Hand-over after the visit to the joint purchasing office of the public railways.

The railways want their station lounges to serve soft drinks when no barkeeper is on shift. They need a six-axis collaborative robot arm with a two-finger gripper, which pours a bottle into a glass in a tilting holder. The framework contract is for 1,500 a year. An inspector scores each bid on figures that he can check, so every line below needs an answer.

- **Bottle:** glass, 248 ml, 208 mm tall, 50 mm across its waist, 0.55 kg full. Later bottles will be 45 to 75 mm across. A power cut must not drop one.
- **Glass:** 210 mm tall, foot 61 mm across. It stands 830 mm from the arm's upright axis.
- **Counter:** its top is 216 mm above the robot's table, to match the existing bar; at most 480 x 260 mm. Glasses are rinsed there and spills drain away (3/8 inch water line, 1/2 inch drain hose).
- **Pouring by hand:** staff lean the glass by at least 40°. Let go, it must right itself, even when full. The holder's hinge takes 100 N.
- **Arm:** 4 kg at the tool face, which follows ISO 9409-1-50-4-M6. Reach from the shoulder at least 800 mm, every joint at least 150°/s, base turn at least 300°.
- **Table:** four M8 and two 6 mm dowels on a 140 mm circle, with a hole for the plug inside it. The foot stays within a 220 mm circle. Arm and station together weigh at most 28 kg.
- **Control cabinet (separate lot):** 48 V DC, 15 A at most, 225 W on average; 24 V, 1 A for the gripper; CAN FD; a two-channel stop.
- **People** stand beside it without a fence, so ISO 10218-1 applies.
- **Duty:** 300 drinks a day for five years. Sticky splashes, wiped down daily; the arm to IP54.
- **Service:** station technicians take off the arm's covers with one ordinary key.

The designer's answer:

**What the pour asks of the joints**

1. *Reach.* Shoulder to elbow and elbow to wrist are each 400 mm along and 50 mm across, so 403 mm. The tool face is 103.5 mm beyond the wrist bend and 136 mm beside the forearm's axis. Stretched, that gives √((2 × 403.1 + 103.5)² + 136²) = 920 mm. The bottle is held 145 mm ahead of the tool face, so over a glass at 830 mm the tool face stands about 685 mm out and 470 mm above the shoulder. That takes √(685² + 470²), about 830 mm.

2. *Worst static load.* With the arm level, 40 N at 0.91 m gives 36 N m at the shoulder. About 10.5 kg of arm, centred some 0.52 m out (estimates, to be weighed), adds 54 N m. The same sum gives 38 N m at the elbow. The forearm roll carries 40 N × 0.171 m plus the wrist's own weight, about 10 N m.

**Links that fold past each other**

3. *Upper arm beside the other links.* With the upper arm in line, the forearm would strike it when folding. Set to one side, its beam starts 63 mm from the forearm's plane. The elbow's neck has a radius of 46.7 mm, so 16 mm stays free. The gripper cable's plug, 67 mm from the forearm's axis, can strike the beam and must sit closer in. The forearm's cross head reaches 91 mm to that side and doesn't pass, so software works out the gap between the two and stops the arm before they touch.

4. *A closed upper arm.* The price of the offset is twist: the load hangs about 220 mm beside the beam, and twists it with roughly 18 N m. An open channel with 126 mm of 4 mm skin has J = 126 × 4³/3 = 2,700 mm⁴, and would turn about 3.7° over 250 mm. A 4 mm wall at the cover's rim makes it a box, over a hundred times stiffer before its openings are counted. The bus cable runs between that wall and the cover.

**Drives that leave room for the cable**

5. *Hollow coaxial modules.* A motor beside its gear needs a belt and a bulge on the link. I put a frameless motor, brake and strain wave gear on one axis, round a cable tube of 18 mm bore, or 13 mm in the last three joints. The gear's circular spline is the output, so the ratio is 101.

6. *Three gear sizes.*

| Joint | Static need | Gear, average | Drive, lasting / peak |
|---|---|---|---|
| Shoulder | 90 N m | size 25, 140 N m | 130 / 170 N m |
| Elbow | 38 N m | size 20, 64 N m | 61 / 107 N m |
| Base | no weight about its axis | size 20, 64 N m | 61 / 107 N m |
| Forearm roll, wrist bend, tool roll | up to 10 N m | size 14, 14 N m | 13.5 / 34 N m |

   Size 20 fails at the shoulder. Size 25 fails at the base: its flange is 110 mm, and the column's foot 106.6 mm outside. Motors at 3,100 rpm give 3,100 × 6/101 = 184°/s; I rate 180.

7. *Brakes.* At the shoulder, 1.5 N m × 101 = 151.5 N m holds the 90 N m. At the elbow, 1 N m × 101 stays under the gear's 107 N m peak.

8. *Two encoders in each joint.* Motor current and the gear's twist show a contact, without a torque sensor.

**Holding a wet bottle**

9. *Fingers on links.* Open slides at the jaws would gum up with syrup. Each finger rides on a crank and a link, both 55 mm long, so the jaws stay parallel. From 7° to 34° the middles of their pads stand 37 to 85 mm apart.

10. *A screw that locks itself.* The servo gives 0.3 N m on an M6 spindle of 1 mm lead. At 25% efficiency the nut pushes 2π × 0.25 × 300 = 470 N. Through the cranks' 11 mm arms each pad gets about 48 N. At a friction of 0.4 two pads hold 38 N; the bottle weighs 5.4 N. The thread can't be driven backwards, so a power cut leaves the grip shut.

11. *The gripper's own outside cable.* It has its own fuse and is cut by the stop, and the socket on the tool flange stays free.

**A glass that rights itself**

12. *Spring, no motor.* A drive would need sealing above a drip tray. The acetal holder turns on two pins and rests on one ledge at 0° and at 45°. Upright, its weight keeps it there. The spring has 1.3 mm wire and six turns of 8.3 mm, so 185,000 × 1.3⁴/(64 × 8.3 × 6) = 166 N mm/rad. Wound 25° when upright, it gives 72 N mm, and 202 N mm at 45°. A full glass pushes the other way with an estimated 110 N mm. At 45° the wire bears about 1,060 MPa, over the half of its strength that is usual for a million swings, so it needs a seventh turn, in a deeper pocket: that gives about 910 MPa and still 174 N mm.

13. *Pins.* All 100 N on the tip of one 5.9 mm pin gives 100 × 21/20.2 = 104 MPa, under the 190 MPa from which stainless steel 303 yields. The same 100 N on the tail's end at full tilt loads the two pins with about 320 N; half of it, 16.5 mm out on the side where the spring's pocket shortens the bore, gives 131 MPa.

14. *Slot.* It is 64 mm wide for the glass's foot and 54 mm above it, so the glass slides in but can't lift out.

**Making 1,500 a year**

- **Column, upper arm, elbow, forearm, wrist:** A356, gravity die cast round sand cores, with 4 mm walls. Gear seats and rims are machined. Milling such hollow links from solid would waste most of the block.
- **Base:** A356, gravity die cast, turned all over.
- **Covers:** PC-ABS, injection moulded, 2.4 mm walls. Screw pockets follow the mould's opening direction.
- **Motor housings, bearing shields, output caps:** 6061-T6, turned; the main fits of each are cut in one chucking.
- **Rotor shafts:** 42CrMo4, turned and ground, hardened where the seals run.
- **Seam rings, pads:** nitrile rubber, compression moulded.
- **Jaws:** PA12, printed from powder, because they change with the bottle.
- **Gripper:** case and fingers milled from aluminium; cranks and links laser cut from S355.
- **Station:** laminate top, 1.5 mm steel plinth with hemmed ends, milled aluminium frame and ledge.
- **Bought:** gears, motors, brakes, bearings, seals, encoder rings, gripper servo, sockets, drip tray with rinser.

**Cables**

- Power and CAN FD run from a 12-pin M23 socket under the base through the first five hollow joints to a board behind the tool drive. Only the tool socket's 24 V and RS-485 pass through the sixth.
- Where a joint twists, fine wires lie loose in a braid, gripped by a grommet in the drive's board.
- The gripper's cable leaves by the collar's gap and hangs in loops, held by two ties. Both ends of its inline plug are gripped, so no joint pulls on it.

**Assembly and service**

1. Build and set each module on the bench, with its board.
2. Screw the base drive into the column and the base onto its gear from below, then fit the shoulder drive.
3. Fit the elbow, forearm-roll and wrist-bend drives into their castings.
4. Join upper arm, elbow and forearm, with a seam ring at each joint, threading the cables.
5. Stretch the blue band over the hub screws; add wrist, tool drive, flange and tool board.
6. Close the covers on their gaskets. Bolt down the arm, close the collar.
7. Mount the gripper, tie its cable, bolt on the station, teach the pour.

All six screwed covers have M3 socket heads for one 2.5 mm key. The gripper cable's tie runs round the upper arm's cover. A plain tie would have to be cut before that one comes off, so this one is releasable and opens by hand. The forearm-roll board sits deep, and that joint must be opened to reach it.

**Check against the brief**

| Target | Verdict |
|---|---|
| 4 kg at the tool face | Met statically in every drive; motion to be tested |
| Reach 800 mm; glass at 830 mm | Met: 920 mm, of which the pour uses about 830 mm |
| 150°/s | 180°/s by motor rating; to be tested under load |
| Base turn 300° | Met: 350° |
| Bottles 45 to 75 mm | The fingers travel far enough, 37 to 85 mm; other bottles need their own jaws, to be tested |
| Bottle held in a power cut | Met by the screw; wet pads to be tested |
| Lean 40° | Met: 45° |
| Full glass rights itself | To be tested: 202 against about 110 N mm |
| Hinge 100 N | Met: 131 MPa in the worse pin, 157 MPa in the ledge's screws, which must be A2-70 (450 MPa) |
| Tool face, table pattern | Met: four M6 on 50 mm, 63 mm spigot; four M8 and two 6 mm dowels on 140 mm |
| Foot in 220 mm | Met: 194 mm |
| Counter 480 x 260 mm, top at 216 mm | Met: 430 x 230 mm, at 216 mm |
| Rinsing, drain | Rinsing met by the bought tray, with 3/8 inch inlet and 1/2 inch drain. Spills missed: the leaned glass's lip stands 160 mm past the tray and 50 mm past the counter, so the holder must be turned to lean over the tray, in a wider frame that straddles it |
| 28 kg | Estimated 24.2 kg; to be weighed |
| 15 A, 225 W average | To be tested; the base, shoulder and elbow motors give 1,430 W at rated torque and speed and take more, so software holds the whole arm to 720 W |
| 24 V, 1 A; CAN FD; two-channel stop | Wired so; the gripper's current is to be measured |
| ISO 10218-1 | Missed so far: two stop channels and a monitor in each drive, but no performance level worked out. That must be done for every safety function, and the squeeze on a hand measured wherever links can close on it, at the 16 mm gap and between the forearm's head and the upper arm; it may cost speed |
| IP54 | To be tested; the gripper's links are open, and their blackened S355 would rust under daily wiping: they must be stainless |
| Five years' duty | Missed by the gripper cable's tight bends; the rest to be tested |
| One key | Met: one 2.5 mm key for all six screwed covers; the tie round the upper arm's opens by hand |

Weak spots still open:

- The base's size 20 bearing takes an estimated 107 N m of tilt in motion. The shoulder's full 204 N m peak would exceed its catalogue limit of 187 N m by about 9%, so software holds the shoulder to 170 N m. That isn't enough: with the arm upright, its inertia also pulls at the shoulder, 173 mm above the bearing, and adds an estimated 30 to 40 N m. The hold must come down, by a sum with the weighed masses.
- Joint limits are in software, with no end stops. One controller alone could run past them and tear the cables, so the monitor in each drive holds them too, from the output's encoder, and shuts the brake early enough to stop the joint short of them. How early is to be measured at full speed and load.
- Near the ends of travel the gripper's cable bends to 11 to 20 mm radius, where 27 mm is advised. Its life is to be tested. Its loops must grow until no bend is under 27 mm, and then be checked for snagging.
- The data pair is unscreened through the base and wrist-bend joints, which twist more than a screen bears; its errors are to be counted with all motors running.

To the railways: the model that follows still has the tight cable loops. They, the open safety work, the spills past the tray, the base's bearing, the cable's plug, the return spring and the gripper's links hold up its release.

design.py (build123d, millimetres) builds the pieces and their assembly, and ends with product, the parts list, where each made piece names the folder of its shop programs. Its other words: bodies: what moves as one, the first standing still; joins: how the copies of a body hold; joints: a tree, each at 0 in the pose drawn; stops: copies that meet at the end of a range; loops: pins that close a linkage; couples: gears, screws, belts and cables; springs: their two ends; order: each copy with the way it comes from, and how far; show: about six seconds of the product at work; stands: false if it is held, hung or bolted down; mounted: what a wall, door or bench holds; yearly: how many are made in a year; spec: the ratings, loads, sizes and flows of such a product; drives: what moves each axis; tools: tool points with their payload; harnesses: wires and cables with their ends, holds and runs, cut to length; tolerances: datums, sizes and fits that matter, by piece. Part 1 of 4:

FILE: design.py
"""Six-axis collaborative arm with a two-finger gripper, pouring a bottle into a glass in a tilting holder."""

import functools
import math
from bisect import bisect
from types import SimpleNamespace

from build123d import *


# ---------------------------------------------------------------- axes
SHOULDER_Z = 242  # J2 above the table
LINK = 400  # J2 to J3 and J3 to J5, along the stretched arm
ELBOW_OFFSET = 50  # J3 stands ahead of J1 and J4
WRIST_OFFSET = 136  # J6 beside J4
FLANGE_Z = 103.5  # tool face from J5
POSE = (-6.3, 20.5, 53, 22.7, 16.2, 109)  # J1 to J6, from the arm standing straight up
ARM_LENGTH = math.hypot(LINK, ELBOW_OFFSET)
ARM_SKEW = math.degrees(math.atan2(ELBOW_OFFSET, LINK))

COLUMN = Rot(0, 0, POSE[0]) * Pos(0, 0, SHOULDER_Z)
ARM = COLUMN * Rot(POSE[1] + ARM_SKEW, 0, 0)
ELBOW = ARM * Pos(0, 0, ARM_LENGTH) * Rot(POSE[2] - ARM_SKEW, 0, 0)
FOREARM = ELBOW * Pos(0, ELBOW_OFFSET, LINK) * Rot(0, 0, -POSE[3])
WRIST = FOREARM * Pos(WRIST_OFFSET, 0, 0) * Rot(POSE[4], 0, 0)
TOOL = WRIST * Pos(0, 0, FLANGE_Z) * Rot(0, 0, POSE[5] - 90)

# ---------------------------------------------------------------- outer shape of the links
SEAM_GAP = 1  # between two links that turn on each other
SEAM_RINGS = {"base": 100, "shoulder": 114, "elbow": 100, "forearm roll": 83, "wrist bend": 83, "tool roll": 76}  # bores in the links for the lip rings that close these gaps
RING_SEAT, RING_BAND, RING_SKIRT = 3, 1.4, 0.7  # depth of the seat in which a ring is bonded, and thickness of its band and of its skirt
RING_TRACK, RING_LEAD, RING_GROOVE = 3.5, 0.5, 4  # depth and lead-in of the other link's bore, in which the lip runs, and its width where it is a groove
RING_REACH, RING_LIP = 1.7, 0.35  # how far in that bore the lip stands, and how far it is pressed back
SEAM_X = -52  # face of the column and of the elbow toward the upper arm
FOOT_Z = 25 - SHOULDER_Z  # lower end of the column, inside the collar
BAND_Z = 202  # end of the elbow's neck
BAND_WIDTH = 11
BAND_STRETCH = 0.4  # the band is moulded so much under its seat's radius
FOREARM_FOOT = BAND_Z + SEAM_GAP - LINK
FOREARM_MOUTH = 79  # cast bore of its foot, which leaves stock for the seam ring's seat
HEAD_X = 62  # face of the forearm toward the wrist
STUB_X = HEAD_X + SEAM_GAP - WRIST_OFFSET
NOSE_Z = 62  # face of the wrist toward the flange
ARM_FACE = SEAM_X - SEAM_GAP
ARM_RIM = -104  # where the upper arm's cover parts
ARM_CROWN = -63  # inner side of the upper arm's beam
ARM_HALF = 45  # half the beam's width
CAST_WALL = 4
COVER_WALL = 2.4

# Barrels are (along, radius), from the joint's face to the crown; necks are (along, radius, sideways).
SHOULDER_BARREL = [(SEAM_X, 59), (-25, 59.9), (0, 60.3), (22, 58.5), (35, 54), (46, 45), (53, 30), (56, 0)]
COLUMN_NECK = [(0, 14, 0), (25, 37, 0), (55, 46, 0), (94, 47.8, 0), (127, 48.3, 0), (167, 50.5, 0), (-FOOT_Z, 53.3, 0)]
ELBOW_BARREL = [(SEAM_X, 54.5), (-25, 55.5), (0, 56), (15, 55), (28, 51), (39, 43), (46, 28), (49, 0)]
ELBOW_NECK = [(-12, 10, 4), (10, 33, 11), (40, 44.5, 23), (80, 46.7, 37), (130, 46.3, 47.5), (170, 45.6, ELBOW_OFFSET), (BAND_Z, 45, ELBOW_OFFSET)]
FOREARM_BARREL = [(HEAD_X, 44), (30, 45), (0, 45.6), (-20, 45.3), (-44, 44.2), (-63, 41.5), (-77, 36), (-86.5, 24), (-91, 0)]
FOREARM_NECK = [(FOREARM_FOOT, 45), (-145, 42), (-100, 38.5), (-60, 36.3), (0, 35.5)]
WRIST_BARREL = [(NOSE_Z, 41.5), (32, 43.6), (0, 44.6), (-40, 43.6), (-70, 41.8), (-92, 38.5), (-104, 28), (-109, 0)]
WRIST_STUB = [(STUB_X, 44), (-50, 43.4), (-25, 41.5), (0, 38)]
ARM_ENDS = [(0, 59, 60.5), (ARM_LENGTH, 54.5, 56)]  # place, radius at the face, radius at the rim
ARM_BLEND = (150, 12)  # radius from barrel to beam, at the rim and at the crown
ARM_COVER_DEPTH = [(0, 48), (70, 43), (120, 40), (200, 38.5), (290, 39), (340, 41), (ARM_LENGTH, 45.5)]

# Cover seams: the plane that a cover sits on, and where its lip runs out along the neck.
SHOULDER_SEAM = [(21, 90), (21, -52), (22, -52), (33, -71), (70, -98)]
ELBOW_SEAM = [(15, -90), (15, 78), (16, 78), (27, 89), (70, 92)]
FOREARM_SEAM = [(-19, 70), (-19, -46), (-20, -46), (-22, -62), (-27, -76), (-34, -84), (-60, -96)]
GASKET_GAP, GASKET_SQUEEZE = 1, 0.1  # between a cover and its link, and on each face of the gasket there
GASKET_EYE = 9  # round each screw's pad
WRIST_CAP_Z = -62
WRIST_SIDE_X = 32  # side opening for the screws of J5
WRIST_SIDE_HALF = 32
WRIST_EDGE = 0.5  # break of the edges round the wrist's three machined ends

# Cover screws, M3: angles about the barrel, and places along the upper arm.
SHOULDER_SCREWS = (-137, -100, -49, 49, 100, 137)
ELBOW_SCREWS = (8, 86, 170, 255, 308)
FOREARM_SCREWS = (0, 122, -122)
WRIST_SCREWS = (160, 280, 40)
ARM_END_SCREWS = ((-83, 83, 180), (-124, -27, 27, 124))
ARM_BEAM_SCREWS = (118, 213, 308)  # on both edges
SCREW_INSET = 4.8  # from the skin
SCREW_SEAT = 4.5  # of cover under a screw head
SCREW_PAD = 6.4  # the cover stands on these pads, which limit the gasket's squeeze
ARM_COVER_HOLE = 4.1  # the long cover shrinks by a varying amount
POCKET_WIDTH = 6.6
CAP_POCKET_WIDTH = 8.5
BOSS_WIDTH = 8.5
BOSS_DEPTH = 13
COVER_TAP = 8.5  # depth of the tapped holes
RIM_STOCK = 1  # rims, bosses and webs are cast so much higher
ARM_OPENINGS = (92, 80)  # in the wall that closes the upper arm's beam under its cover: over the two gears' screws
ARM_PRINTS, ARM_PRINT = (150, 250), 20  # holes in that wall, which carry the sand core
ARM_CLIPS = (110, 200, 290)  # cable clips on that wall
ELBOW_CLIP = (64, 70)  # (y, z) of the clip on the elbow's rim
WRIST_CLIPS = ((-60, 49), (50, 46))  # bosses for the clips of the gripper's leads: behind J5 as (x, radius), and on top of J6 as (z, radius)
CLIP_BOSS, CLIP_TAP = 9, 7.8
CLIP_REACH, CLIP_FOOT = 8, 2  # from a clip's screw to its loop, and under the screw's head

# ---------------------------------------------------------------- joint modules
# A module's z is 0 on the link's ledge and rises toward the output.
FLANGE = 4  # motor housing's flange
SEAT = 7  # the gear sits on the bearing shield here
LEDGE = 10  # thickness of the link's ledge
BEARING_WIDTH, BALL = 7, 3.5
SPRING_HEIGHT = 1.6
SEAL_WIDTH = 4
BRAKE_LENGTH, BRAKE_PLATE = 12, 2
BRAKE_HUB = 7  # length of the splined hub on which the disc floats
PILLAR_LENGTH, PILLAR_STUD = 23, 6
TOOL_PILLAR = 40  # the tool's board stands so far behind the board of J6
PILLAR_ANGLES = (90, 210, 330)
MOTOR_LEAD_ANGLE, BRAKE_LEAD_ANGLE = 270, 116
BOARD_THICKNESS = 1.6
READ_CHIP, READ_GAP = 0.9, 0.4  # height of the encoders' chips, and the gap between the output's chip and its ring, which is set with a feeler
TUBE_SET = 0.9  # for that the cable tube slides so far each way in the output cap; two set screws then lock it
MAGNET_GAP = 2.2  # from the board to the poles on the face of the motor's encoder ring, which clears the sockets' leads
RING_THICKNESS = 2
SKIRT_PLAY = 0.6  # between the output's encoder ring and the encoder hub's skirt, across
SEAL_RELIEF = 0.2  # a lip's land is so much under the seal's size, as seal makers ask where a bearing is pressed on over it
TUBE_BEARING_WIDTH, TUBE_BALL = 4, 1.6
SET_SCREW, SET_SCREW_LENGTH, SET_SCREW_LAND = 2.5, 6, 4  # two of them hold the encoder hub on the shaft's flats
TUBE_SCREW_Z = 2.9  # and two the cable tube, so far over the gear's output
CAP_DEPTH, CAP_BOSS, CAP_LIP = 3.2, 7.5, 1.5
GROMMET_LIPS = (0.9, 2)  # on the rings' side of the board, and on the plugs'
KEEPER_Z = 20.5  # head of the two screws that keep a module together
DOWEL, DOWEL_LENGTH, DOWEL_OUT = 3, 8, 3.5  # one clocks the motor's housing on its ledge and one the next link on the gear; each axis is mastered after assembly
DOWEL_SLOT = (3.8, 3.1)  # each stands in a radial slot, and leaves the centring to the pilot
FIT = 0.03  # play of a pilot, across
SNUG = 0.01  # play of the fits that centre the wave generator and the encoder rings, across
GLUE, BEARING_GLUE = 0.04, 0.02  # play of a bonded seat, and of one that centres a bearing, across
PRESS = 0.02  # interference, across
BEARING_PRESS, CAM_PRESS, CAP_PRESS, RING_PRESS = 0.01, 0.03, 0.06, 0.03  # of a bearing's bore, the wave generator, the output cap and the output's encoder ring


def motor(**sizes):
    m = SimpleNamespace(**sizes)
    m.stack_end = m.stack_top - m.stack
    m.floor = m.stack_end - m.winding - 1
    m.back = m.floor - BEARING_WIDTH - 1
    m.board_z = m.back - BRAKE_PLATE - PILLAR_LENGTH
    m.ring_z = m.board_z + READ_CHIP + READ_GAP
    m.hub_face = m.back - BRAKE_LENGTH - 0.6
    m.shaft_end = m.hub_face - SET_SCREW_LAND
    m.tube_bearing_z = m.shaft_end - 0.3 - TUBE_BEARING_WIDTH
    m.seal_z = m.bearing_top + SPRING_HEIGHT + 1
    m.nose = m.shaft - 1
    m.bore = m.tube + 1
    m.land, m.nose_land = m.shaft - SEAL_RELIEF, m.nose - SEAL_RELIEF
    return m


# rings: outside of the output's encoder ring, and bore and outside of the motor's. The output's master track has 32 pole pairs, and its nonius track lies 3.6 further in.
LARGE_FRAME = dict(name="large", stack=18, stack_top=-4, winding=5, shaft=25, tube=20, tube_bearing=27, bearing=37, bearing_top=9, seal=32, nose_seal=32, hub=42, cap_boss=38, brake=70, brake_plate=76, disc=50,
                   pillar_circle=68, pillar=3, pillar_flats=5.5, rings=(34, 37, 44), pole=1.5, board=76, board_hole=18, bundle=6.9, lead_hole=7, lead_notch=26, brake_lead_radius=31,
                   wire_pads=32.5, pegs=((19.25, 6.75), (31.75, 6.75), (-33.5, 5), (-18.5, 5)))
LARGE = motor(**LARGE_FRAME, power="large", stator=70, rim=2, gap=51, rotor_bore=40, case=77, register=78, lead_radius=30, amps=8.2)
SHOULDER = motor(**LARGE_FRAME, power="shoulder", stator=85, rim=2.2, gap=63, rotor_bore=51, case=92, register=93, lead_radius=35, amps=12.5)
SMALL = motor(name="small", power="small", stator=50, stack=8, stack_top=-6, winding=4, rim=1.6, gap=35, rotor_bore=26, shaft=20, tube=15, tube_bearing=21, bearing=32,
              bearing_top=4, seal=26, nose_seal=27, hub=31, cap_boss=32, case=57, register=58, brake=52, brake_plate=56, disc=33.5, pillar_circle=50, pillar=2.5, pillar_flats=4.5,
              rings=(29, 31, 37), pole=1.28, board=57, board_hole=13, bundle=5.7, lead_radius=21, lead_hole=5.5, lead_notch=18, brake_lead_radius=23.5, wire_pads=24, pegs=(), amps=2)

# Hat-type strain wave units with a crossed roller bearing; heights count from SEAT.
GEAR_14 = SimpleNamespace(size=14, motor=SMALL, od=70, circle=64, count=8, screw=3, length=30, ring=16.5, race=53, spline=50, top=23.5,
                          out_circle=44, out_count=8, pitch=35.6, teeth=6, cap=38, roller=2.5)
GEAR_20 = SimpleNamespace(size=20, motor=LARGE, od=90, circle=84, count=12, screw=3, length=35, ring=21.5, race=72, spline=70, top=29,
                          out_circle=62, out_count=16, pitch=50.8, teeth=8, cap=54, roller=3.2)
GEAR_25 = SimpleNamespace(size=25, motor=SHOULDER, od=110, circle=102, count=12, screw=4, length=40, ring=24, race=87, spline=85, top=34,
                          out_circle=77, out_count=16, pitch=63.5, teeth=10, cap=67, roller=4)

# Each module's ledge, in its link's coordinates; x is turned so that the plugs face their cables.
J1_SEAT = Plane((0, 0, 88 - SHOULDER_Z), (0, 1, 0), (0, 0, -1))
J2_SEAT = Plane((SEAM_X + 24, 0, 0), (0, 1, 0), (-1, 0, 0))
J3_SEAT = Plane((SEAM_X + 19, 0, 0), (0, -1, 0), (-1, 0, 0))
J4_SEAT = Plane((0, 0, FOREARM_FOOT + 27), (-1, 0, 0), (0, 0, -1))
J5_SEAT = Plane((HEAD_X - 27, 0, 0), (0, 0, -1), (1, 0, 0))
J6_SEAT = Plane((0, 0, NOSE_Z - 20), (-1, 0, 0), (0, 0, 1))
ARM_OUTPUT = J2_SEAT.origin.X - SEAT - GEAR_25.top  # both gears bear on the upper arm here
ARM_RECESS = ARM_OUTPUT + 3.5
ARM_WEB = 6
WRIST_OUTPUT = J5_SEAT.origin.X + SEAT + GEAR_14.top - WRIST_OFFSET
WRIST_WEB = 5
HUB_DIAMETER, HUB_LENGTH, HUB_SHOULDER, HUB_SCREWS = 80, 12, 74, 8
HUB_SCREW_Z, HUB_RELIEF = -6.5, 78  # the hub is relieved inside the seam ring's skirt
HUB_KEY = 10  # one screw stands so many degrees off its pitch, and the hub goes in one way only
HUB_PILOT = BAND_Z - LINK - J4_SEAT.origin.Z + SEAT + GEAR_14.top
BAND_RADIUS = ELBOW_NECK[-1][1] - 1  # of the band's seat
HUB_SCREW_RADIUS = BAND_RADIUS - 0.3

# ---------------------------------------------------------------- base and collar
BASE_DIAMETER, BASE_PLATE = 164, 10
BASE_CIRCLE = 140  # four M8 and two 6 mm dowels into the table, which has a hole for the M23 plug
BASE_OUTPUT = SHOULDER_Z + J1_SEAT.origin.Z - SEAT - GEAR_20.top
BASE_STEP, BASE_WEB = SHOULDER_Z + FOOT_Z - SEAM_GAP, 7
SOCKET_Z, SOCKET_PLATE, SOCKET_SHEET, SOCKET_CIRCLE = 14, 90, 2, 81
SOCKET_THREAD, SOCKET_BACK = 25, 10
COLLAR_RADIUS, COLLAR_SIDE, COLLAR_HEIGHT, COLLAR_TOP, COLLAR_HOLE = 97, 19.5, 32, 85, 58
COLLAR_GAP, COLLAR_TURN = 4.6, 5
COLLAR_PINS, COLLAR_PIN_RADIUS = (-65, 65), 74
COLLAR_ROUND, COLLAR_POST_ROOT = COVER_WALL / 2, COVER_WALL / 4  # radii inside it: between its walls, and at the roots of its posts
COLLAR_EDGE = 2  # radius of its hole's edge, which keeps the wall even there

# ---------------------------------------------------------------- tool flange, ISO 9409-1-50-4-M6
TOOL_BACK = NOSE_Z + SEAM_GAP - FLANGE_Z
TOOL_OUTPUT = J6_SEAT.origin.Z + SEAT + GEAR_14.top - FLANGE_Z
TOOL_DIAMETERS, TOOL_STEP = (82, 79), -24
ISO_CIRCLE, ISO_SPIGOT, ISO_RECESS, ISO_DEPTH = 50, 63, 31.5, 6
TOOL_SCREW_Z = TOOL_OUTPUT + 15
TOOL_SOCKET_X, TOOL_SOCKET_Z = 38.5, -15
TOOL_SOCKET_THREAD, TOOL_SOCKET_PITCH, TOOL_SOCKET_TAP = 8, 0.5, 8  # M8 x 0.5, the mounting thread of screw-in M8 sockets

# ---------------------------------------------------------------- gripper; x toward the wide jaw, z out of the flange
COUPLING_DIAMETER, COUPLING_HEIGHT = 78, 11
CASE_HALF, CASE_TOP, CASE_FOOT, CASE_WIDE = 12.5, 64, 31, 37
CASE_SCREWS = [(x, z) for x in (-24, 24) for z in (25, 38.5)]
CASE_FEET = [(x, y) for x in (-26, 26) for y in (-6, 6)]
SERVO = (36, 20, 30)
SERVO_TOP = COUPLING_HEIGHT + SERVO[2]
LEAD_SCREW, LEAD = 6, 1
CRANK_PIVOT, LINK_PIVOT = (19, 52), (29, 50)
FINGER_LINK, CRANK_ARM, CRANK_ANGLE = 55, 11, 110
LINK_WIDTH, LINK_SHEET, PIVOT, AXLE = 8, 2.5, 4.5, 4
FINGER_THICKNESS, SIDE_PLAY = 12, 0.15
LINK_Y = FINGER_THICKNESS / 2 + SIDE_PLAY  # inner face of the link plates
LINK_ROOM = LINK_Y + LINK_SHEET + SIDE_PLAY
GRIP_ANGLE, GRIP_RANGE = 14, (7, 34)  # of the links from z: on the bottle, shut and open
FINGER_SHIFT = (FINGER_LINK * math.sin(math.radians(GRIP_ANGLE)), FINGER_LINK * math.cos(math.radians(GRIP_ANGLE)))
FINGER_BAR = (38.5, 46, 136)  # from x, to x, end
JAW_SCREW = (42, 130)
JAW_PIN = (42, 120)  # keeps the jaw from rocking on its screw
NUT_WIDTH, NUT_HEIGHT = 22, 9
BOTTLE_Z, BOTTLE_WAIST = 145, 25
PAD = 1.5
JAW_OUTLINE = [(33, 116), (46.5, 116), (46.5, 141), (15, 175), (11.5, 173), (11.5, 160), (25, 132), (33, 126)]
JAW_HEIGHTS, JAW_CORNERS = (18, 55), (6, 15)  # of the narrow and the wide jaw
PAD_HEIGHTS, PAD_TAB = (16, 26), 9
BOTTLE = [(-117, 11.5), (-113, 13.2), (-109, 12.2), (-104, 13.6), (-98, 12), (-86, 14.3), (-58, 21), (-33, 26), (-17, 27.5), (-10, 25.3), (0, 25),
          (30, 25), (52, 25.8), (74, 27.5), (86, 25.6), (91, 21)]  # along, radius

# ---------------------------------------------------------------- pouring station
COUNTER_Z, COUNTER_THICKNESS = 216, 18
COUNTER_CENTRE, COUNTER_SIZE, COUNTER_CORNER = (-75, -848), (430, 230), 24
PLINTH_INSET, PLINTH_SHEET, PLINTH_BEND = 12, 1.5, 1.5
PLINTH_FLANGE, PLINTH_RELIEF = 22, 25  # width of its flanges, and how far they end from its corners
PLINTH_END = 3.5  # its walls end so far short of the corners where the halves meet
HEM_BEND, HEM_LEG = PLINTH_SHEET / 2, 4 * PLINTH_SHEET  # inside radius and length of its hems
TRAY_CENTRE, TRAY_SIZE, TRAY_DEPTH = (-108, -828), (280, 156), 26
GLASS_AT = (7, -828)
FRAME_X, FRAME_Y = 49, -833
FRAME_THICKNESS, FRAME_LENGTH, FRAME_HEIGHT, FRAME_POST, FRAME_SILL = 13, 138, 178, 19, 42
FRAME_EDGE = 0.8
FRAME_SCREWS = 45  # from its middle
PIVOT_Z = 151  # above the counter
HOLDER_DROP = 8  # the holder's underside below the pivot
HOLDER_X, HOLDER_HEIGHT, HOLDER_LENGTH, HOLDER_TAIL = (-83, -1, 55), 62, 98, 15
HOLDER_FLOOR, HOLDER_ROUND, HOLDER_BORE = 9, 8, (6, 21)
HOLDER_SLOTS = [(54, 10.5, HOLDER_HEIGHT - HOLDER_FLOOR), (64, 20.5, 28)]  # width, corner, height; the undercut keeps the glass's foot
HOLDER_TILT = 45
SPRING_WIRE, SPRING_COIL, SPRING_TURNS, SPRING_PITCH, SPRING_LEG, SPRING_FREE = 1.3, 8.3, 6, 1.35, 14, 25  # rights the holder with 70 N mm, and 200 at full tilt
SPRING_ROOM = (14.5, 30, 10)  # its pocket in the holder's far side
LEDGE_WIDTH, LEDGE_THICKNESS = 22, 8
LEDGE_RAMP = 7  # the tilted holder lies on this slope
GLASS = [(0, 30.5), (10, 30.2), (26, 26.6), (48, 22.4), (78, 20.8), (108, 22.5), (137, 27.2), (163, 33.6), (188, 36), (210, 34.8)]  # height, radius
GLASS_WALL, GLASS_FLOOR, DRINK_LEVEL = 1.8, 10, 163


# ---------------------------------------------------------------- skins
def eased(rows, level=(False, False)):
    """A smooth function through rows (x, value); an end that is level has no slope."""
    xs, ys = zip(*rows)
    steps = [b - a for a, b in zip(xs, xs[1:])]
    rates = [(b - a) / h for a, b, h in zip(ys, ys[1:], steps)]
    slopes = [rates[0] * (not level[0]), *((p * k + q * h) / (h + k) for p, q, h, k in zip(rates, rates[1:], steps, steps[1:])), rates[-1] * (not level[1])]

    def value(x):
        if not xs[0] < x < xs[-1]:
            end = 0 if x <= xs[0] else -1
            return ys[end] + slopes[end] * (x - xs[end])
        k = bisect(xs, x) - 1
        h, t = steps[k], (x - xs[k]) / steps[k]
        return (1 - t) ** 2 * ((1 + 2 * t) * ys[k] + t * h * slopes[k]) + t * t * ((3 - 2 * t) * ys[k + 1] + (t - 1) * h * slopes[k + 1])

    return value


def loop(points, gap=0):
    """A smooth ring through the points. Rings that are open by a hair keep their start and sense in a loft."""
    way = ((points[1] - points[-1]) * 8 - points[2] + points[-2]) / 12
    return Wire([Edge.make_spline([*points, points[0] + Vector(0, gap, 0)], [way, way], parameters=list(range(len(points) + 1)), scale=False)])


def knee(barrel, neck, blend, way, wall):
    """One loft from a neck along z (way: 1 up, -1 down) round to a barrel along x. Its sections fan about the inner corner.
    With a wall it is the room inside."""
    reach = eased([(math.atan2(r, x), math.hypot(x, r)) for x, r in barrel[::-1] if x >= 0], (True, True))
    taper = eased([row for row in barrel if row[0] <= 0], (False, True))
    radius, side = eased([(z, r) for z, r, _ in neck]), eased([(z, y) for z, _, y in neck])
    face, corner, end = barrel[0][0], barrel[0][1] + 5, neck[-1][0]

    def outside(x, y, z):
        r = math.hypot(y, z)
        a = math.hypot(x, r) - reach(math.atan2(r, x)) if x > 0 else r - taper(x)
        b = (math.hypot(x, y - side(z)) - radius(z)) / math.hypot(1, radius(z + 0.5) - radius(z - 0.5))
        width = 4 + (blend - 4) * max(1 - (min(x, 0) / face) ** 2, 0)
        return min(a, b) - width / 6 * max(1 - abs(a - b) / width, 0) ** 3

    sections = []
    for k in range(29):
        t = k / 28
        pivot = corner + (end - corner) * max(1 - t / 0.66, 0) ** 2
        tilt = math.pi / 2 * (t ** 3 * (2.2 - 1.2 * t))
        middle = -face + (corner + face) * math.sin(tilt) + 10 * math.sin(2 * tilt)
        centre = side(pivot - middle * math.sin(tilt)) * math.cos(tilt)
        points = []
        for turn in (math.radians(10 * n + 180) for n in range(36)):
            near, far = 0, 120
            for _ in range(22):
                s = (near + far) / 2
                out = middle + s * math.cos(turn)
                p = (face + out * math.cos(tilt), centre + s * math.sin(turn), pivot - out * math.sin(tilt))
                near, far = (s, far) if out > 0 and outside(*p) < 0 else (near, s)
            normal = Vector(*(outside(*(v + 0.05 * (i == j) for j, v in enumerate(p))) - outside(*p) for i in range(3))).normalized()
            x, y, z = Vector(p) - Vector(normal.X * (k < 28), normal.Y, normal.Z * (k > 0)) * wall
            points.append(Vector(x, y, way * z))
        sections.append(points)
    skin = Shell.make_loft([loop(points, 4e-7) for points in sections]).face()
    return Solid(Shell([skin, Face(loop(sections[0])), Face(loop(sections[-1]))])).fix()


def spun(rows, plane, wall=0):
    """A body of revolution about the plane's x axis through rows (along, radius); a last radius of 0 closes it in a dome."""
    domed = rows[-1][1] == 0
    points = [Vector(*row) for row in rows]
    ways = [(points[min(k + 1, len(rows) - 1)] - points[max(k - 1, 0)]).normalized() for k in range(len(rows))]
    ways[-1] = Vector(0, -1) if domed else ways[-1]
    square = (0,) if domed else (0, len(rows) - 1)
    points = [p + Vector(w.Y * (k not in square), -w.X) * math.copysign(wall, ways[0].X) for k, (p, w) in enumerate(zip(points, ways))]
    corners = [points[-1], *([] if domed else [Vector(points[-1].X, 0)]), Vector(points[0].X, 0), points[0]]
    outline = Wire([Edge.make_spline(points, [ways[0], ways[-1]]), *(Edge.make_line(a, b) for a, b in zip(corners, corners[1:]))])
    return Solid.revolve(plane * Face(outline), 360, Axis(plane.origin, plane.x_dir))


def tee(barrel, branch, blend):
    """A barrel with a branch, filleted where they meet."""
    whole = barrel.fuse(branch).solid()
    first, second = whole.faces().filter_by(GeomType.REVOLUTION)
    return whole.fillet(blend, [edge for edge in first.edges() if any(edge.is_same(other) for other in second.edges())])


@functools.cache
def column_body(wall=0):
    return knee(SHOULDER_BARREL, COLUMN_NECK, 34, -1, wall)


@functools.cache
def elbow_body(wall=0):
    return knee(ELBOW_BARREL, ELBOW_NECK, 30, 1, wall)


@functools.cache
def forearm_body(wall=0):
    return tee(spun(FOREARM_BARREL, Plane.XZ, wall), spun(FOREARM_NECK, Plane.ZX, wall), 12 + wall)


@functools.cache
def wrist_body(wall=0):
    return tee(spun(WRIST_BARREL, Plane.ZX, wall), spun(WRIST_STUB, Plane.XZ, wall), 10 + wall)


def arm_flank(radii, half, blend):
    """One side of the upper arm's outline: for each end, the centre of the blend, and where it touches barrel and beam, as (y, z)."""
    ends = []
    for (z, _, _), r, way in zip(ARM_ENDS, radii, (1, -1)):
        run = way * math.sqrt((r + blend) ** 2 - (half + blend) ** 2)
        ends.append((Vector(half + blend, z + run), Vector(0, z) + Vector(half + blend, run) * (r / (r + blend)), Vector(half, z + run)))
    return ends


def arm_outline(x, radii, half, blend):
    """The upper arm's outline at x: two barrels, the beam and four blends."""
    at = lambda p, hand=1: Vector(x, hand * p.X, p.Y)
    flank, edges = arm_flank(radii, half, blend), []
    for (centre, barrel, beam), (z, _, _), r, way in zip(flank, ARM_ENDS, radii, (-1, 1)):
        edges.append(Edge.make_three_point_arc(at(barrel), (x, 0, z + way * r), at(barrel, -1)))
        hollow = centre + ((barrel + beam) / 2 - centre).normalized() * blend
        edges += [Edge.make_three_point_arc(at(barrel, hand), at(hollow, hand), at(beam, hand)) for hand in (1, -1)]
    return Wire(edges + [Edge.make_line(at(flank[0][2], hand), at(flank[1][2], hand)) for hand in (1, -1)])


def arm_radii(x, wall=0):
    return [face + (rim - face) * (x - ARM_FACE) / (ARM_RIM - ARM_FACE) - wall for _, face, rim in ARM_ENDS]


@functools.cache
def arm_body(wall=0):
    """The cast half of the upper arm, lofted through its outlines from the rim to the crown."""
    rim, crown, sections = ARM_RIM - 3 * bool(wall), ARM_CROWN - wall, []
    for k in range(9):
        angle = math.radians(3 + 10 * k)
        rise = (math.sin(angle) - math.sin(math.radians(3))) / (math.sin(math.radians(83)) - math.sin(math.radians(3)))
        x, drop = rim + (crown - rim) * rise, math.cos(math.radians(3)) - math.cos(angle)
        blend = ARM_BLEND[1] + (ARM_BLEND[0] - ARM_BLEND[1]) * (1 - k / 8) ** 2
        sections.append(arm_outline(x, arm_radii(x, wall), ARM_HALF - wall - (36 - wall) * drop, blend + wall))
    return Solid.make_loft(sections)


@functools.cache
def arm_cover_body(wall=0):
    """The cover's half of the upper arm: a loft between the two axes, closed at each end by half a dome."""
    radii = arm_radii(ARM_RIM)
    (low, low_barrel, low_beam), (high, high_barrel, high_beam) = arm_flank(radii, ARM_HALF, ARM_BLEND[0])
    depth = eased(ARM_COVER_DEPTH, (True, True))

    def half_width(z):
        if z < low_barrel.Y or z > high_barrel.Y:
            return math.sqrt(radii[0] ** 2 - z * z if z < low_barrel.Y else radii[1] ** 2 - (z - ARM_LENGTH) ** 2)
        return low.X - math.sqrt(ARM_BLEND[0] ** 2 - max(low_beam.Y - z, z - high_beam.Y, 0) ** 2)

    def quarter(z, hand):
        wide, deep, rim = hand * (half_width(z) - wall), depth(z) - wall, ARM_RIM + bool(wall)
        return Edge.make_bezier((rim, wide, z), (ARM_RIM - 0.72 * deep, 0.98 * wide, z), (ARM_RIM - deep, 0.68 * wide, z), (ARM_RIM - deep, 0, z))

    faces = []
    for hand in (1, -1):
        faces += Shell.make_loft([Wire([quarter(ARM_LENGTH * k / 40, hand)]) for k in range(41)]).faces()
        z = 0 if hand < 0 else ARM_LENGTH
        faces.append(Face.revolve(quarter(z, hand), 180, Axis((0, 0, z), (1, 0, 0))))
    rim = [edge for face in faces for edge in face.edges() if edge.bounding_box().min.X > ARM_RIM - 0.1]
    return Solid(Shell([*faces, Face(Wire(rim))])).fix()


# ---------------------------------------------------------------- features that many pieces share
SPOT_FACE = 10  # over the bolt circle
UP = (Align.CENTER, Align.CENTER, Align.MIN)
DOWN = (Align.CENTER, Align.CENTER, Align.MAX)


def polar(radius, angle):
    return radius * math.cos(math.radians(angle)), radius * math.sin(math.radians(angle))


def bolt_circle(diameter, count, first=None):
    return [polar(diameter / 2, (180 / count if first is None else first) + 360 * k / count) for k in range(count)]


def chamfered(corners):
    """Corners (radius, z) of a turned section; a third number breaks that corner."""
    points = []
    for before, here, after in zip(corners[-1:] + corners[:-1], corners, corners[1:] + corners[:1]):
        for other in (before, after) if len(here) > 2 else ():
            share = here[2] / math.dist(here[:2], other[:2])
            points.append((here[0] + (other[0] - here[0]) * share, here[1] + (other[1] - here[1]) * share))
        points += [here] * (len(here) == 2)
    return points


def section(corners):
    """The half section of a round piece, to be revolved about z."""
    return Face(Wire.make_polygon([(r, 0, z) for r, z in chamfered(corners)]))


def ring_corners(bore, outside, z0, z1, edge=0.3):
    return [(bore / 2, z0, edge), (outside / 2, z0, edge), (outside / 2, z1, edge), (bore / 2, z1, edge)]


def turned(corners):
    with BuildPart() as piece:
        revolve(section(corners), Axis.Z)
    return piece.part


def drum(plane, diameter, z0, z1):
    return Solid.make_cylinder(diameter / 2, z1 - z0, plane.offset(z0))


def beyond(seam):
    """All that lies on the cover's side of a seam."""
    far, back = math.copysign(250, seam[0][0]), 3 * seam[0][1]
    return Solid.extrude(Face(Wire.make_polygon([(x, -200, z) for x, z in ((seam[0][0], back), *seam[1:], (far, seam[-1][1]), (far, back))])), (0, 400, 0))


def cover_side(seam, gap=GASKET_GAP):
    """All that lies more than a gap beyond a seam."""
    corners, hand = [Vector(*corner) for corner in seam], math.copysign(1, seam[0][0] * seam[0][1])
    normals = [Vector(-way.Y, way.X) * hand for way in ((b - a).normalized() for a, b in zip(corners, corners[1:]))]
    shifts = [(a + b) / (1 + a.dot(b)) for a, b in zip(normals[:1] + normals, normals + normals[-1:])]
    return beyond([tuple(corner + shift * gap)[:2] for corner, shift in zip(corners, shifts)])


def screw_spot(body, origin, way, axis):
    """A cover screw, where a ray in the seam's plane meets the skin: a plane with x outward and z toward the cover."""
    point, normal = max(body.find_intersection_points(Axis(origin, way)), key=lambda hit: (hit[0] - Vector(origin)).dot(Vector(way)))
    out = (normal - Vector(axis) * normal.dot(Vector(axis))).normalized()
    return Plane(tuple(round(v, 1) for v in point - out * SCREW_INSET), out, axis)


def spots_about_x(body, x, z, angles):
    return [screw_spot(body, (x, 0, z), (0, *polar(1, a + 90)), (math.copysign(1, x), 0, 0)) for a in angles]


@functools.cache
def shoulder_spots():
    return spots_about_x(column_body(), SHOULDER_SEAM[0][0], 0, SHOULDER_SCREWS)


@functools.cache
def elbow_spots():
    return spots_about_x(elbow_body(), ELBOW_SEAM[0][0], 0, ELBOW_SCREWS)


@functools.cache
def forearm_spots():
    return spots_about_x(forearm_body(), FOREARM_SEAM[0][0], 0, FOREARM_SCREWS)


@functools.cache
def wrist_spots():
    return [screw_spot(wrist_body(), (0, 0, WRIST_CAP_Z), (*polar(1, a + 90), 0), (0, 0, -1)) for a in WRIST_SCREWS]


def side_spots():
    return [Plane((WRIST_SIDE_X, way * 21.5, 0), (0, way, 0), (1, 0, 0)) for way in (1, -1)]


def arm_spots():
    ends = [((0, z), r, polar(1, a + 90)) for (z, _, r), angles in zip(ARM_ENDS, ARM_END_SCREWS) for a in angles]
    beam = [((0, z), ARM_HALF, (hand, 0)) for z in ARM_BEAM_SCREWS for hand in (1, -1)]
    return [Plane((ARM_RIM, *(c + (r - SCREW_INSET) * w for c, w in zip(centre, way))), (0, *way), (-1, 0, 0)) for centre, r, way in ends + beam]


def lug(spot, width, z0, z1, draft=0.5):
    """A round-nosed bar along a cover screw that runs out through the skin and widens from z0 to z1."""
    grown = width + 2 * abs(z1 - z0) * math.tan(math.radians(draft))
    outlines = []
    for z, half in ((z0, width / 2), (z1, grown / 2)):
        nose = Edge.make_three_point_arc((0, half, z), (-half, 0, z), (0, -half, z))
        corners = [(0, -half, z), (14, -half, z), (14, half, z), (0, half, z)]
        outlines.append(spot * Wire([nose, *(Edge.make_line(a, b) for a, b in zip(corners, corners[1:]))]))
    return Solid.make_loft(outlines, ruled=True)


def bosses(spots, depth=BOSS_DEPTH):
    return [lug(spot, BOSS_WIDTH, RIM_STOCK, -depth, 2) for spot in spots]


def pockets(spots, width=POCKET_WIDTH):
    return [lug(spot, width, SCREW_SEAT, 75) for spot in spots]


def pocket_walls(spots, width=POCKET_WIDTH):
    return [lug(spot, width + 3.2, 0, 75) for spot in spots]


def output_circle(gear):
    return bolt_circle(gear.out_circle, gear.out_count)


def dowel_spot(circle):
    """Between two screws of a bolt circle."""
    return 0, circle / 2


def dowel_slot(circle, plane=Plane.XY):
    with BuildSketch() as slot:
        with Locations(dowel_spot(circle)):
            SlotOverall(*DOWEL_SLOT, rotation=90)
    return plane * slot.face()


def dowel_room(circle, plane, z0, z1):
    return Solid.extrude(dowel_slot(circle, plane.offset(z0)), plane.z_dir * (z1 - z0))


def drums(plane, spots, diameter, z0, z1):
    return [drum(plane.shift_origin(plane.from_local_coords(at)), diameter, z0, z1) for at in spots]


def gear_seat(seat, gear, depth):
    """What is machined for a module: the room of its flange, its register (H7), the tapped bolt circle and the dowel's hole."""
    lead = [(0, -LEDGE - 1), (gear.motor.register / 2, -LEDGE - 1), (gear.motor.register / 2, 0, 0.4), (gear.od / 2 + 0.5, 0), (gear.od / 2 + 0.5, depth), (0, depth)]
    holes = drums(seat, bolt_circle(gear.circle, gear.count), gear.screw, -LEDGE - 2, 1) + drums(seat, [dowel_spot(gear.circle)], DOWEL - PRESS, -LEDGE - 2, 1)
    return [seat * Solid.revolve(section(lead), 360, Axis.Z), *holes]


def output_holes(plane, gear, web):
    """Centre hole, screw holes with their spot face and the dowel's slot in a web that lies on a gear's output; the plane's z points away from the gear."""
    holes = drums(plane, output_circle(gear), clearance(gear.screw), -1, web + 1) + [dowel_room(gear.out_circle, plane, -1, web + 1)]
    return [drum(plane, gear.motor.cap_boss + 2, -1, web + 1), drum(plane, gear.out_circle + SPOT_FACE, web, web + 3), *holes]


def ring_seat(joint):
    """The seat of a joint's seam ring, under the face that looks at the other link."""
    return drum(SEAM_FACES[joint], SEAM_RINGS[joint], -RING_SEAT, 1)


def ring_track(joint, groove=False):
    """The bore in the other link in which that ring's lip runs, with its lead-in. In a solid face it is a groove."""
    r = SEAM_RINGS[joint] / 2
    inner = [(r - RING_GROOVE - RING_LEAD, 0), (r - RING_GROOVE, -RING_LEAD), (r - RING_GROOVE, -RING_TRACK)] if groove else [(0, 0), (0, -RING_TRACK)]
    return TRACK_FACES[joint] * Solid.revolve(section([*inner, (r, -RING_TRACK), (r, -RING_LEAD), (r + RING_LEAD, 0)]), 360, Axis.Z)


def pilot(plane, diameter, depth):
    """The recess (H7) that centres a web on a gear's output, with its lead-in."""
    return plane * Solid.revolve(section([(0, 0), (diameter / 2, 0), (diameter / 2, 0.4 - depth), (diameter / 2 + 0.4, -depth), (0, -depth)]), 360, Axis.Z)


def clearance(screw):
    return {2.5: 2.9, 3: 3.4, 4: 4.5, 5: 5.5, 6: 6.6, 8: 9}[screw]


def screw_pads(spots):
    return [drum(spot, SCREW_PAD, 0, GASKET_GAP + 0.5) for spot in spots]


def cover(outside, room, spots, width=POCKET_WIDTH, hole=clearance(3)):
    with BuildPart() as shell:
        add(outside)
        add(room.cut(*pocket_walls(spots, width)), mode=Mode.SUBTRACT)
        add(pockets(spots, width), mode=Mode.SUBTRACT)
        add(screw_pads(spots))
        with Locations(*spots):
            Hole(hole / 2, SCREW_SEAT + 1)
    return shell.part


def gasket(body, side, spots):
    """It lies flush with the skin, as wide as the cast wall, and hangs on the cover's pads by its eyes. side(gap): all that lies so far beyond the link's rim."""
    room = body(CAST_WALL).cut(*(lug(spot, GASKET_EYE, -1, GASKET_GAP + 1, 0) for spot in spots))
    with BuildPart() as seal:
        add(side(-GASKET_SQUEEZE).cut(side(GASKET_GAP + GASKET_SQUEEZE)))
        add(body(), mode=Mode.INTERSECT)
        add(room, mode=Mode.SUBTRACT)
        with Locations(*spots):
            Hole(SCREW_PAD / 2, GASKET_GAP + 1)
    return seal.part


def flat_gasket(outside, inside, spots, plane):
    """The same for a flat rim, between two outlines on that plane."""
    centres = [tuple(plane.to_local_coords(spot.origin))[:2] for spot in spots]
    with BuildPart() as seal:
        with BuildSketch():
            add(Face(plane.to_local_coords(outside)))
            add(Face(plane.to_local_coords(inside)), mode=Mode.SUBTRACT)
            with Locations(*centres):
                Circle(GASKET_EYE / 2)
                Circle(SCREW_PAD / 2, mode=Mode.SUBTRACT)
        extrude(amount=GASKET_GAP + 2 * GASKET_SQUEEZE, dir=(0, 0, 1))
    return seal.part


def seam_ring_corners(bore):
    """A band that is bonded to one link, and a skirt that crosses the gap; its lip is greased, and presses outward on a bore of the other link.
    The gap may stray 0.7 either way: the lip only runs further in or out."""
    r, lip = bore / 2, SEAM_GAP + RING_REACH
    inside, band, skirt, end = r - RING_BAND, r - GLUE / 2, r - RING_BAND + RING_SKIRT, lip + 0.8
    return [(inside, -RING_SEAT), (band, -RING_SEAT, 0.25), (band, 0), (skirt, 0.5), (skirt, lip - 0.8), (r + RING_LIP, lip - 0.15), (r + RING_LIP, lip + 0.15), (skirt, end), (inside, end)]


def seam_ring_of(joint):
    return turned(seam_ring_corners(SEAM_RINGS[joint]))


def make_seam_ring_114():
    return seam_ring_of("shoulder")


def make_seam_ring_100():
    return seam_ring_of("base")


def make_seam_ring_83():
    return seam_ring_of("forearm roll")


def make_seam_ring_76():
    return seam_ring_of("tool roll")


# ---------------------------------------------------------------- links
J1_SLEEVE = 12
ARM_WEBS = [(Plane((ARM_OUTPUT, 0, z), (0, 0, 1), (-1, 0, 0)), gear) for (z, _, _), gear in zip(ARM_ENDS, (GEAR_25, GEAR_20))]
WRIST_WEB_PLANE = Plane((WRIST_OUTPUT, 0, 0), (0, 0, -1), (1, 0, 0))
NECK_END = Plane((0, ELBOW_OFFSET, BAND_Z))
HUB_SPOTS = [Plane((*polar(HUB_SCREW_RADIUS, a), HUB_SCREW_Z), (0, 0, 1), (*polar(1, a), 0)) for a in (HUB_KEY, *range(0, 360, 360 // HUB_SCREWS)[1:])]
CLIP_SPOTS = [Plane((ARM_RIM, CLIP_REACH, z), (0, -1, 0), (-1, 0, 0)) for z in ARM_CLIPS]
ELBOW_CLIP_SPOT = Plane((ELBOW_SEAM[0][0], *ELBOW_CLIP), (0, 1, 0), (1, 0, 0))
WRIST_CLIP_SPOTS = [Plane((WRIST_CLIPS[0][0], 0, -WRIST_CLIPS[0][1]), (-1, 0, 0), (0, 0, -1)), Plane((0, *WRIST_CLIPS[1][::-1]), (-1, 0, 0), (0, 1, 0))]
ARM_RIM_PLANE = Plane((ARM_RIM, 0, 0), (0, 0, 1), (-1, 0, 0))
WRIST_RIM_PLANE = Plane((0, 0, WRIST_CAP_Z), (1, 0, 0), (0, 0, -1))
# At each joint: the face of the link that carries the seam ring, and that of the link in which its lip runs. Each looks at the other.
SEAM_FACES = {"base": Plane((0, 0, BASE_STEP)), "shoulder": Plane((SEAM_X, 0, 0), z_dir=(-1, 0, 0)), "elbow": Plane((ARM_FACE, 0, ARM_LENGTH), z_dir=(1, 0, 0)),
              "forearm roll": Plane((0, 0, FOREARM_FOOT), z_dir=(0, 0, -1)), "wrist bend": Plane((HEAD_X, 0, 0), z_dir=(1, 0, 0)), "tool roll": Plane((0, 0, NOSE_Z))}
TRACK_FACES = {"base": Plane((0, 0, FOOT_Z), z_dir=(0, 0, -1)), "shoulder": Plane((ARM_FACE, 0, 0), z_dir=(1, 0, 0)), "elbow": Plane((SEAM_X, 0, 0), z_dir=(-1, 0, 0)),
               "forearm roll": NECK_END, "wrist bend": Plane((STUB_X, 0, 0), z_dir=(-1, 0, 0)), "tool roll": Plane((0, 0, TOOL_BACK), z_dir=(0, 0, -1))}


@functools.cache
def column_room():
    return column_body(CAST_WALL).cut(drum(J1_SEAT, 120, -LEDGE, J1_SLEEVE), drum(J2_SEAT, 119, -LEDGE, 30), *bosses(shoulder_spots()))

def make_column():
    with BuildPart() as column:
        add(column_body())
        add(beyond(SHOULDER_SEAM), mode=Mode.SUBTRACT)
        add(column_room(), mode=Mode.SUBTRACT)
        add(gear_seat(J1_SEAT, GEAR_20, J1_SLEEVE + 1), mode=Mode.SUBTRACT)
        add(gear_seat(J2_SEAT, GEAR_25, 30), mode=Mode.SUBTRACT)
        add([ring_track("base"), ring_seat("shoulder")], mode=Mode.SUBTRACT)
        with Locations(*shoulder_spots()):
            Hole(1.5, COVER_TAP)
    return column.part


def make_shoulder_cover():
    return cover(column_body() & cover_side(SHOULDER_SEAM), column_body(COVER_WALL), shoulder_spots())


def make_shoulder_gasket():
    return gasket(column_body, functools.partial(cover_side, SHOULDER_SEAM), shoulder_spots())


def arm_barrels(face=ARM_FACE):
    return [Solid.make_cone(a, b, face - ARM_CROWN, Plane((ARM_CROWN, 0, z), (0, 0, 1 if z == 0 else -1), (1, 0, 0)))
            for (z, _, _), a, b in zip(ARM_ENDS, arm_radii(ARM_CROWN), arm_radii(face))]


def arm_openings(height=0):
    """The holes in the wall at the rim, carried on to that height over it."""
    holes = [*zip((0, ARM_LENGTH), ARM_OPENINGS), *((z, ARM_PRINT) for z in ARM_PRINTS)]
    return [hole for z, diameter in holes for hole in drums(ARM_RIM_PLANE, [(z, 0)], diameter, -CAST_WALL - 1, height)]


@functools.cache
def arm_room():
    """The inside of the upper arm, less its two webs, the bosses, and the wall at the rim that makes it a closed box."""
    webs = [Solid.make_cone(r + 1, r - 1.5, ARM_WEB + RIM_STOCK + 20, plane.offset(-20)) for (plane, _), (_, r, _) in zip(ARM_WEBS, ARM_ENDS)]
    wall, posts = drum(ARM_RIM_PLANE, 3 * ARM_LENGTH, -CAST_WALL, 10), [drum(spot, BOSS_WIDTH, -BOSS_DEPTH + 2, 0) for spot in CLIP_SPOTS]
    return arm_body(CAST_WALL).cut(*webs).cut(wall).cut(*posts, *bosses(arm_spots()))


def make_upper_arm():
    with BuildPart() as arm:
        add(arm_body())
        add(arm_barrels())
        add(arm_room(), mode=Mode.SUBTRACT)
        add(arm_openings(1), mode=Mode.SUBTRACT)
        for plane, gear in ARM_WEBS:
            add(drum(plane, gear.od + 2, -20, ARM_OUTPUT - ARM_RECESS), mode=Mode.SUBTRACT)
            add(pilot(plane, gear.spline + FIT, ARM_RECESS - ARM_OUTPUT), mode=Mode.SUBTRACT)
            add(output_holes(plane, gear, ARM_WEB), mode=Mode.SUBTRACT)
        add([ring_track("shoulder"), ring_seat("elbow")], mode=Mode.SUBTRACT)
        with Locations(*arm_spots(), *CLIP_SPOTS):
            Hole(1.5, COVER_TAP)
    return arm.part


def beside_arm(gap=GASKET_GAP):
    return drum(ARM_RIM_PLANE, 3 * ARM_LENGTH, gap, 100)


def make_upper_arm_cover():
    return cover(arm_cover_body() & beside_arm(), arm_cover_body(COVER_WALL), arm_spots(), hole=ARM_COVER_HOLE)


def make_upper_arm_gasket():
    outside, inside = (arm_outline(ARM_RIM, arm_radii(ARM_RIM, wall), ARM_HALF - wall, ARM_BLEND[0] + wall) for wall in (0, CAST_WALL))
    return flat_gasket(outside, inside, arm_spots(), ARM_RIM_PLANE)


@functools.cache
def elbow_room():
    return elbow_body(CAST_WALL).cut(drum(J3_SEAT, 107, -LEDGE, 30), drum(NECK_END, 100, -HUB_LENGTH - 5, 1), *bosses([*elbow_spots(), ELBOW_CLIP_SPOT]))


def make_elbow():
    with BuildPart() as elbow:
        add(elbow_body())
        add(beyond(ELBOW_SEAM), mode=Mode.SUBTRACT)
        add(elbow_room(), mode=Mode.SUBTRACT)
        add(gear_seat(J3_SEAT, GEAR_20, 30), mode=Mode.SUBTRACT)
        add(pilot(Plane(NECK_END.offset(-HUB_LENGTH).origin, (1, 0, 0), (0, 0, -1)), HUB_DIAMETER, HUB_LENGTH - RING_TRACK), mode=Mode.SUBTRACT)
        add([ring_track("elbow"), ring_track("forearm roll")], mode=Mode.SUBTRACT)
        with Locations(NECK_END):
            Hole(HUB_SHOULDER / 2, HUB_LENGTH + 6)
        with BuildSketch(NECK_END):  # seat of the band
            Circle(BAND_RADIUS + 5)
            Circle(BAND_RADIUS, mode=Mode.SUBTRACT)
        extrude(amount=-BAND_WIDTH, mode=Mode.SUBTRACT)
        with Locations(*(NECK_END.location * spot.offset(0.5).location for spot in HUB_SPOTS)):
            CounterSinkHole(clearance(3) / 2, 3.86, 6, 90)
        with Locations(*elbow_spots(), ELBOW_CLIP_SPOT):
            Hole(1.5, COVER_TAP)
    return elbow.part


def make_elbow_cover():
    return cover(elbow_body() & cover_side(ELBOW_SEAM), elbow_body(COVER_WALL), elbow_spots())


def make_elbow_gasket():
    return gasket(elbow_body, functools.partial(cover_side, ELBOW_SEAM), elbow_spots())


def make_blue_band():
    return turned(ring_corners(2 * (BAND_RADIUS - BAND_STRETCH), 2 * BAND_RADIUS + 2.4, -BAND_WIDTH, 0, 0.2))


HUB_CORNERS = [(GEAR_14.motor.cap_boss / 2 + 1, -HUB_PILOT, 0.3), (GEAR_14.motor.cap_boss / 2 + 1, -HUB_PILOT - WRIST_WEB, 0.5), (31, -HUB_PILOT - WRIST_WEB), (31, -HUB_LENGTH, 0.5),
               ((HUB_DIAMETER - FIT) / 2, -HUB_LENGTH, 0.6), ((HUB_DIAMETER - FIT) / 2, -RING_TRACK, 0.3), (HUB_RELIEF / 2, -RING_TRACK), (HUB_RELIEF / 2, 0, 0.3),
               ((GEAR_14.spline + FIT) / 2, 0, 0.4), ((GEAR_14.spline + FIT) / 2, -HUB_PILOT)]
HUB_TAP = 8


def make_forearm_hub():
    with BuildPart() as hub:
        revolve(section(HUB_CORNERS), Axis.Z)
        with Locations(*output_circle(GEAR_14)):
            Hole(clearance(3) / 2)
        add(dowel_room(GEAR_14.out_circle, Plane.XY, -HUB_LENGTH, 0), mode=Mode.SUBTRACT)
        with Locations(*(spot.offset(HUB_DIAMETER / 2 - HUB_SCREW_RADIUS) for spot in HUB_SPOTS)):
            Hole(1.5, HUB_TAP)
    return hub.part


@functools.cache
def forearm_room():
    foot = drum(J4_SEAT, 100, -LEDGE, 30).cut(drum(J4_SEAT, FOREARM_MOUTH, 4, 30))
    return forearm_body(CAST_WALL).cut(foot, drum(J5_SEAT, 86, -LEDGE, 4), *bosses(forearm_spots()))


def make_forearm():
    with BuildPart() as forearm:
        add(forearm_body())
        add(beyond(FOREARM_SEAM), mode=Mode.SUBTRACT)
        add(forearm_room(), mode=Mode.SUBTRACT)
        for seat in (J4_SEAT, J5_SEAT):
            add(gear_seat(seat, GEAR_14, 5), mode=Mode.SUBTRACT)
        add([ring_seat("forearm roll"), ring_seat("wrist bend")], mode=Mode.SUBTRACT)
        with Locations(*forearm_spots()):
            Hole(1.5, COVER_TAP)
    return forearm.part


def make_forearm_cap():
    return cover(forearm_body() & cover_side(FOREARM_SEAM), forearm_body(COVER_WALL), forearm_spots(), CAP_POCKET_WIDTH)


def make_forearm_gasket():
    return gasket(forearm_body, functools.partial(cover_side, FOREARM_SEAM), forearm_spots())


def behind_wrist(z=WRIST_CAP_Z):
    return drum(Plane.XY, 200, z - 100, z)


def beside_wrist(gap=0):
    """All that lies a gap beyond the side opening's rim. The cover's ends lean 3 degrees, and stand that gap clear at half their height."""
    lean = math.tan(math.radians(3)) * (gap > 0)
    corners = [(WRIST_SIDE_X + gap + x, -80, hand * (WRIST_SIDE_HALF - gap + (x - 6) * lean)) for x, hand in ((0, -1), (50, -1), (50, 1), (0, 1))]
    return Solid.extrude(Face(Wire.make_polygon(corners)), (0, 160, 0))


@functools.cache
def wrist_room():
    return wrist_body(CAST_WALL).cut(drum(J6_SEAT, 84, -LEDGE, 30), drum(WRIST_WEB_PLANE, 100, -10, WRIST_WEB + RIM_STOCK), *bosses(wrist_spots()), *bosses(side_spots(), 7))


def clip_bosses():
    return [Solid.make_cone(CLIP_BOSS / 2 + 0.5, CLIP_BOSS / 2, 8, spot.offset(-8)) for spot in WRIST_CLIP_SPOTS]


def make_wrist():
    with BuildPart() as wrist:
        add(wrist_body())
        add(behind_wrist(), mode=Mode.SUBTRACT)
        chamfer([face.outer_wire().edge() for face in wrist.faces().filter_by(GeomType.PLANE)], WRIST_EDGE)
        add(clip_bosses())
        add(beside_wrist(), mode=Mode.SUBTRACT)
        add(wrist_room(), mode=Mode.SUBTRACT)
        add(gear_seat(J6_SEAT, GEAR_14, 30), mode=Mode.SUBTRACT)
        add([ring_track("wrist bend", groove=True), ring_seat("tool roll")], mode=Mode.SUBTRACT)
        add(pilot(WRIST_WEB_PLANE, GEAR_14.spline + FIT, WRIST_OUTPUT - STUB_X), mode=Mode.SUBTRACT)
        add(output_holes(WRIST_WEB_PLANE, GEAR_14, WRIST_WEB), mode=Mode.SUBTRACT)
        with Locations(*wrist_spots(), *side_spots()):
            Hole(1.5, COVER_TAP)
        with Locations(*WRIST_CLIP_SPOTS):
            Hole(1.5, CLIP_TAP)
    return wrist.part


def make_wrist_cap():
    return cover(wrist_body() & behind_wrist(WRIST_CAP_Z - GASKET_GAP), wrist_body(COVER_WALL), wrist_spots(), CAP_POCKET_WIDTH)


def wrist_rim_radius():
    return round(math.hypot(*tuple(wrist_spots()[0].origin)[:2]) + SCREW_INSET, 1)


def make_wrist_cap_gasket():
    return flat_gasket(*(Wire.make_circle(wrist_rim_radius() - wall, WRIST_RIM_PLANE) for wall in (0, CAST_WALL)), wrist_spots(), WRIST_RIM_PLANE)


def make_wrist_side_cover():
    return cover(wrist_body() & beside_wrist(GASKET_GAP), wrist_body(COVER_WALL), side_spots())


def make_wrist_side_gasket():
    return gasket(wrist_body, beside_wrist, side_spots())


# ---------------------------------------------------------------- base, collar and tool flange
BASE_SPIGOT = SEAM_RINGS["base"] - 2 * RING_BAND - GLUE  # the seam ring of J1 stands on it, and reaches up into the column
BASE_CORNERS = [(LARGE.cap_boss / 2 + 1, BASE_OUTPUT, 0.3), (LARGE.cap_boss / 2 + 1, BASE_OUTPUT - BASE_WEB, 0.5), (35, BASE_OUTPUT - BASE_WEB), (35, SOCKET_Z, 0.5),
                (SOCKET_PLATE / 2 + 0.5, SOCKET_Z), (SOCKET_PLATE / 2 + 0.5, 0, 0.5), (BASE_DIAMETER / 2, 0, 0.5), (BASE_DIAMETER / 2, BASE_PLATE, 1), (53, BASE_PLATE, 2),
                (53, BASE_STEP - RING_SEAT, 0.5), (BASE_SPIGOT / 2, BASE_STEP - RING_SEAT), (BASE_SPIGOT / 2, BASE_STEP, 0.5),
                (41, BASE_STEP, 2), (41, BASE_OUTPUT + 3, 0.5), ((GEAR_20.spline + FIT) / 2, BASE_OUTPUT + 3, 0.4), ((GEAR_20.spline + FIT) / 2, BASE_OUTPUT)]
BASE_PINS = [polar(COLLAR_PIN_RADIUS, COLLAR_TURN + half + a) for half in (0, 180) for a in COLLAR_PINS]
SOCKET_TAP = 7


def make_base():
    with BuildPart() as base:
        revolve(section(BASE_CORNERS), Axis.Z)
        with Locations(*bolt_circle(BASE_CIRCLE, 4)):
            Hole(clearance(8) / 2)
        with Locations(*bolt_circle(BASE_CIRCLE, 2, 0)):
            Hole(3)
        with Locations(*BASE_PINS):
            Hole(2 - PRESS / 2)
        with Locations(*output_circle(GEAR_20)):
            Hole(clearance(3) / 2)
        add(dowel_room(GEAR_20.out_circle, Plane.XY, BASE_STEP, BASE_OUTPUT + 1), mode=Mode.SUBTRACT)
        with Locations(*((x, y, SOCKET_Z) for x, y in bolt_circle(SOCKET_CIRCLE, 3))):
            Hole(1.5, SOCKET_TAP)
    return base.part


def make_socket_plate():
    with BuildPart() as plate:
        with BuildSketch():
            Circle(SOCKET_PLATE / 2)
            Circle(SOCKET_THREAD / 2 + 0.1, mode=Mode.SUBTRACT)
            with Locations(*bolt_circle(SOCKET_CIRCLE, 3)):
                Circle(clearance(3) / 2, mode=Mode.SUBTRACT)
        extrude(amount=SOCKET_SHEET)
    return plate.part
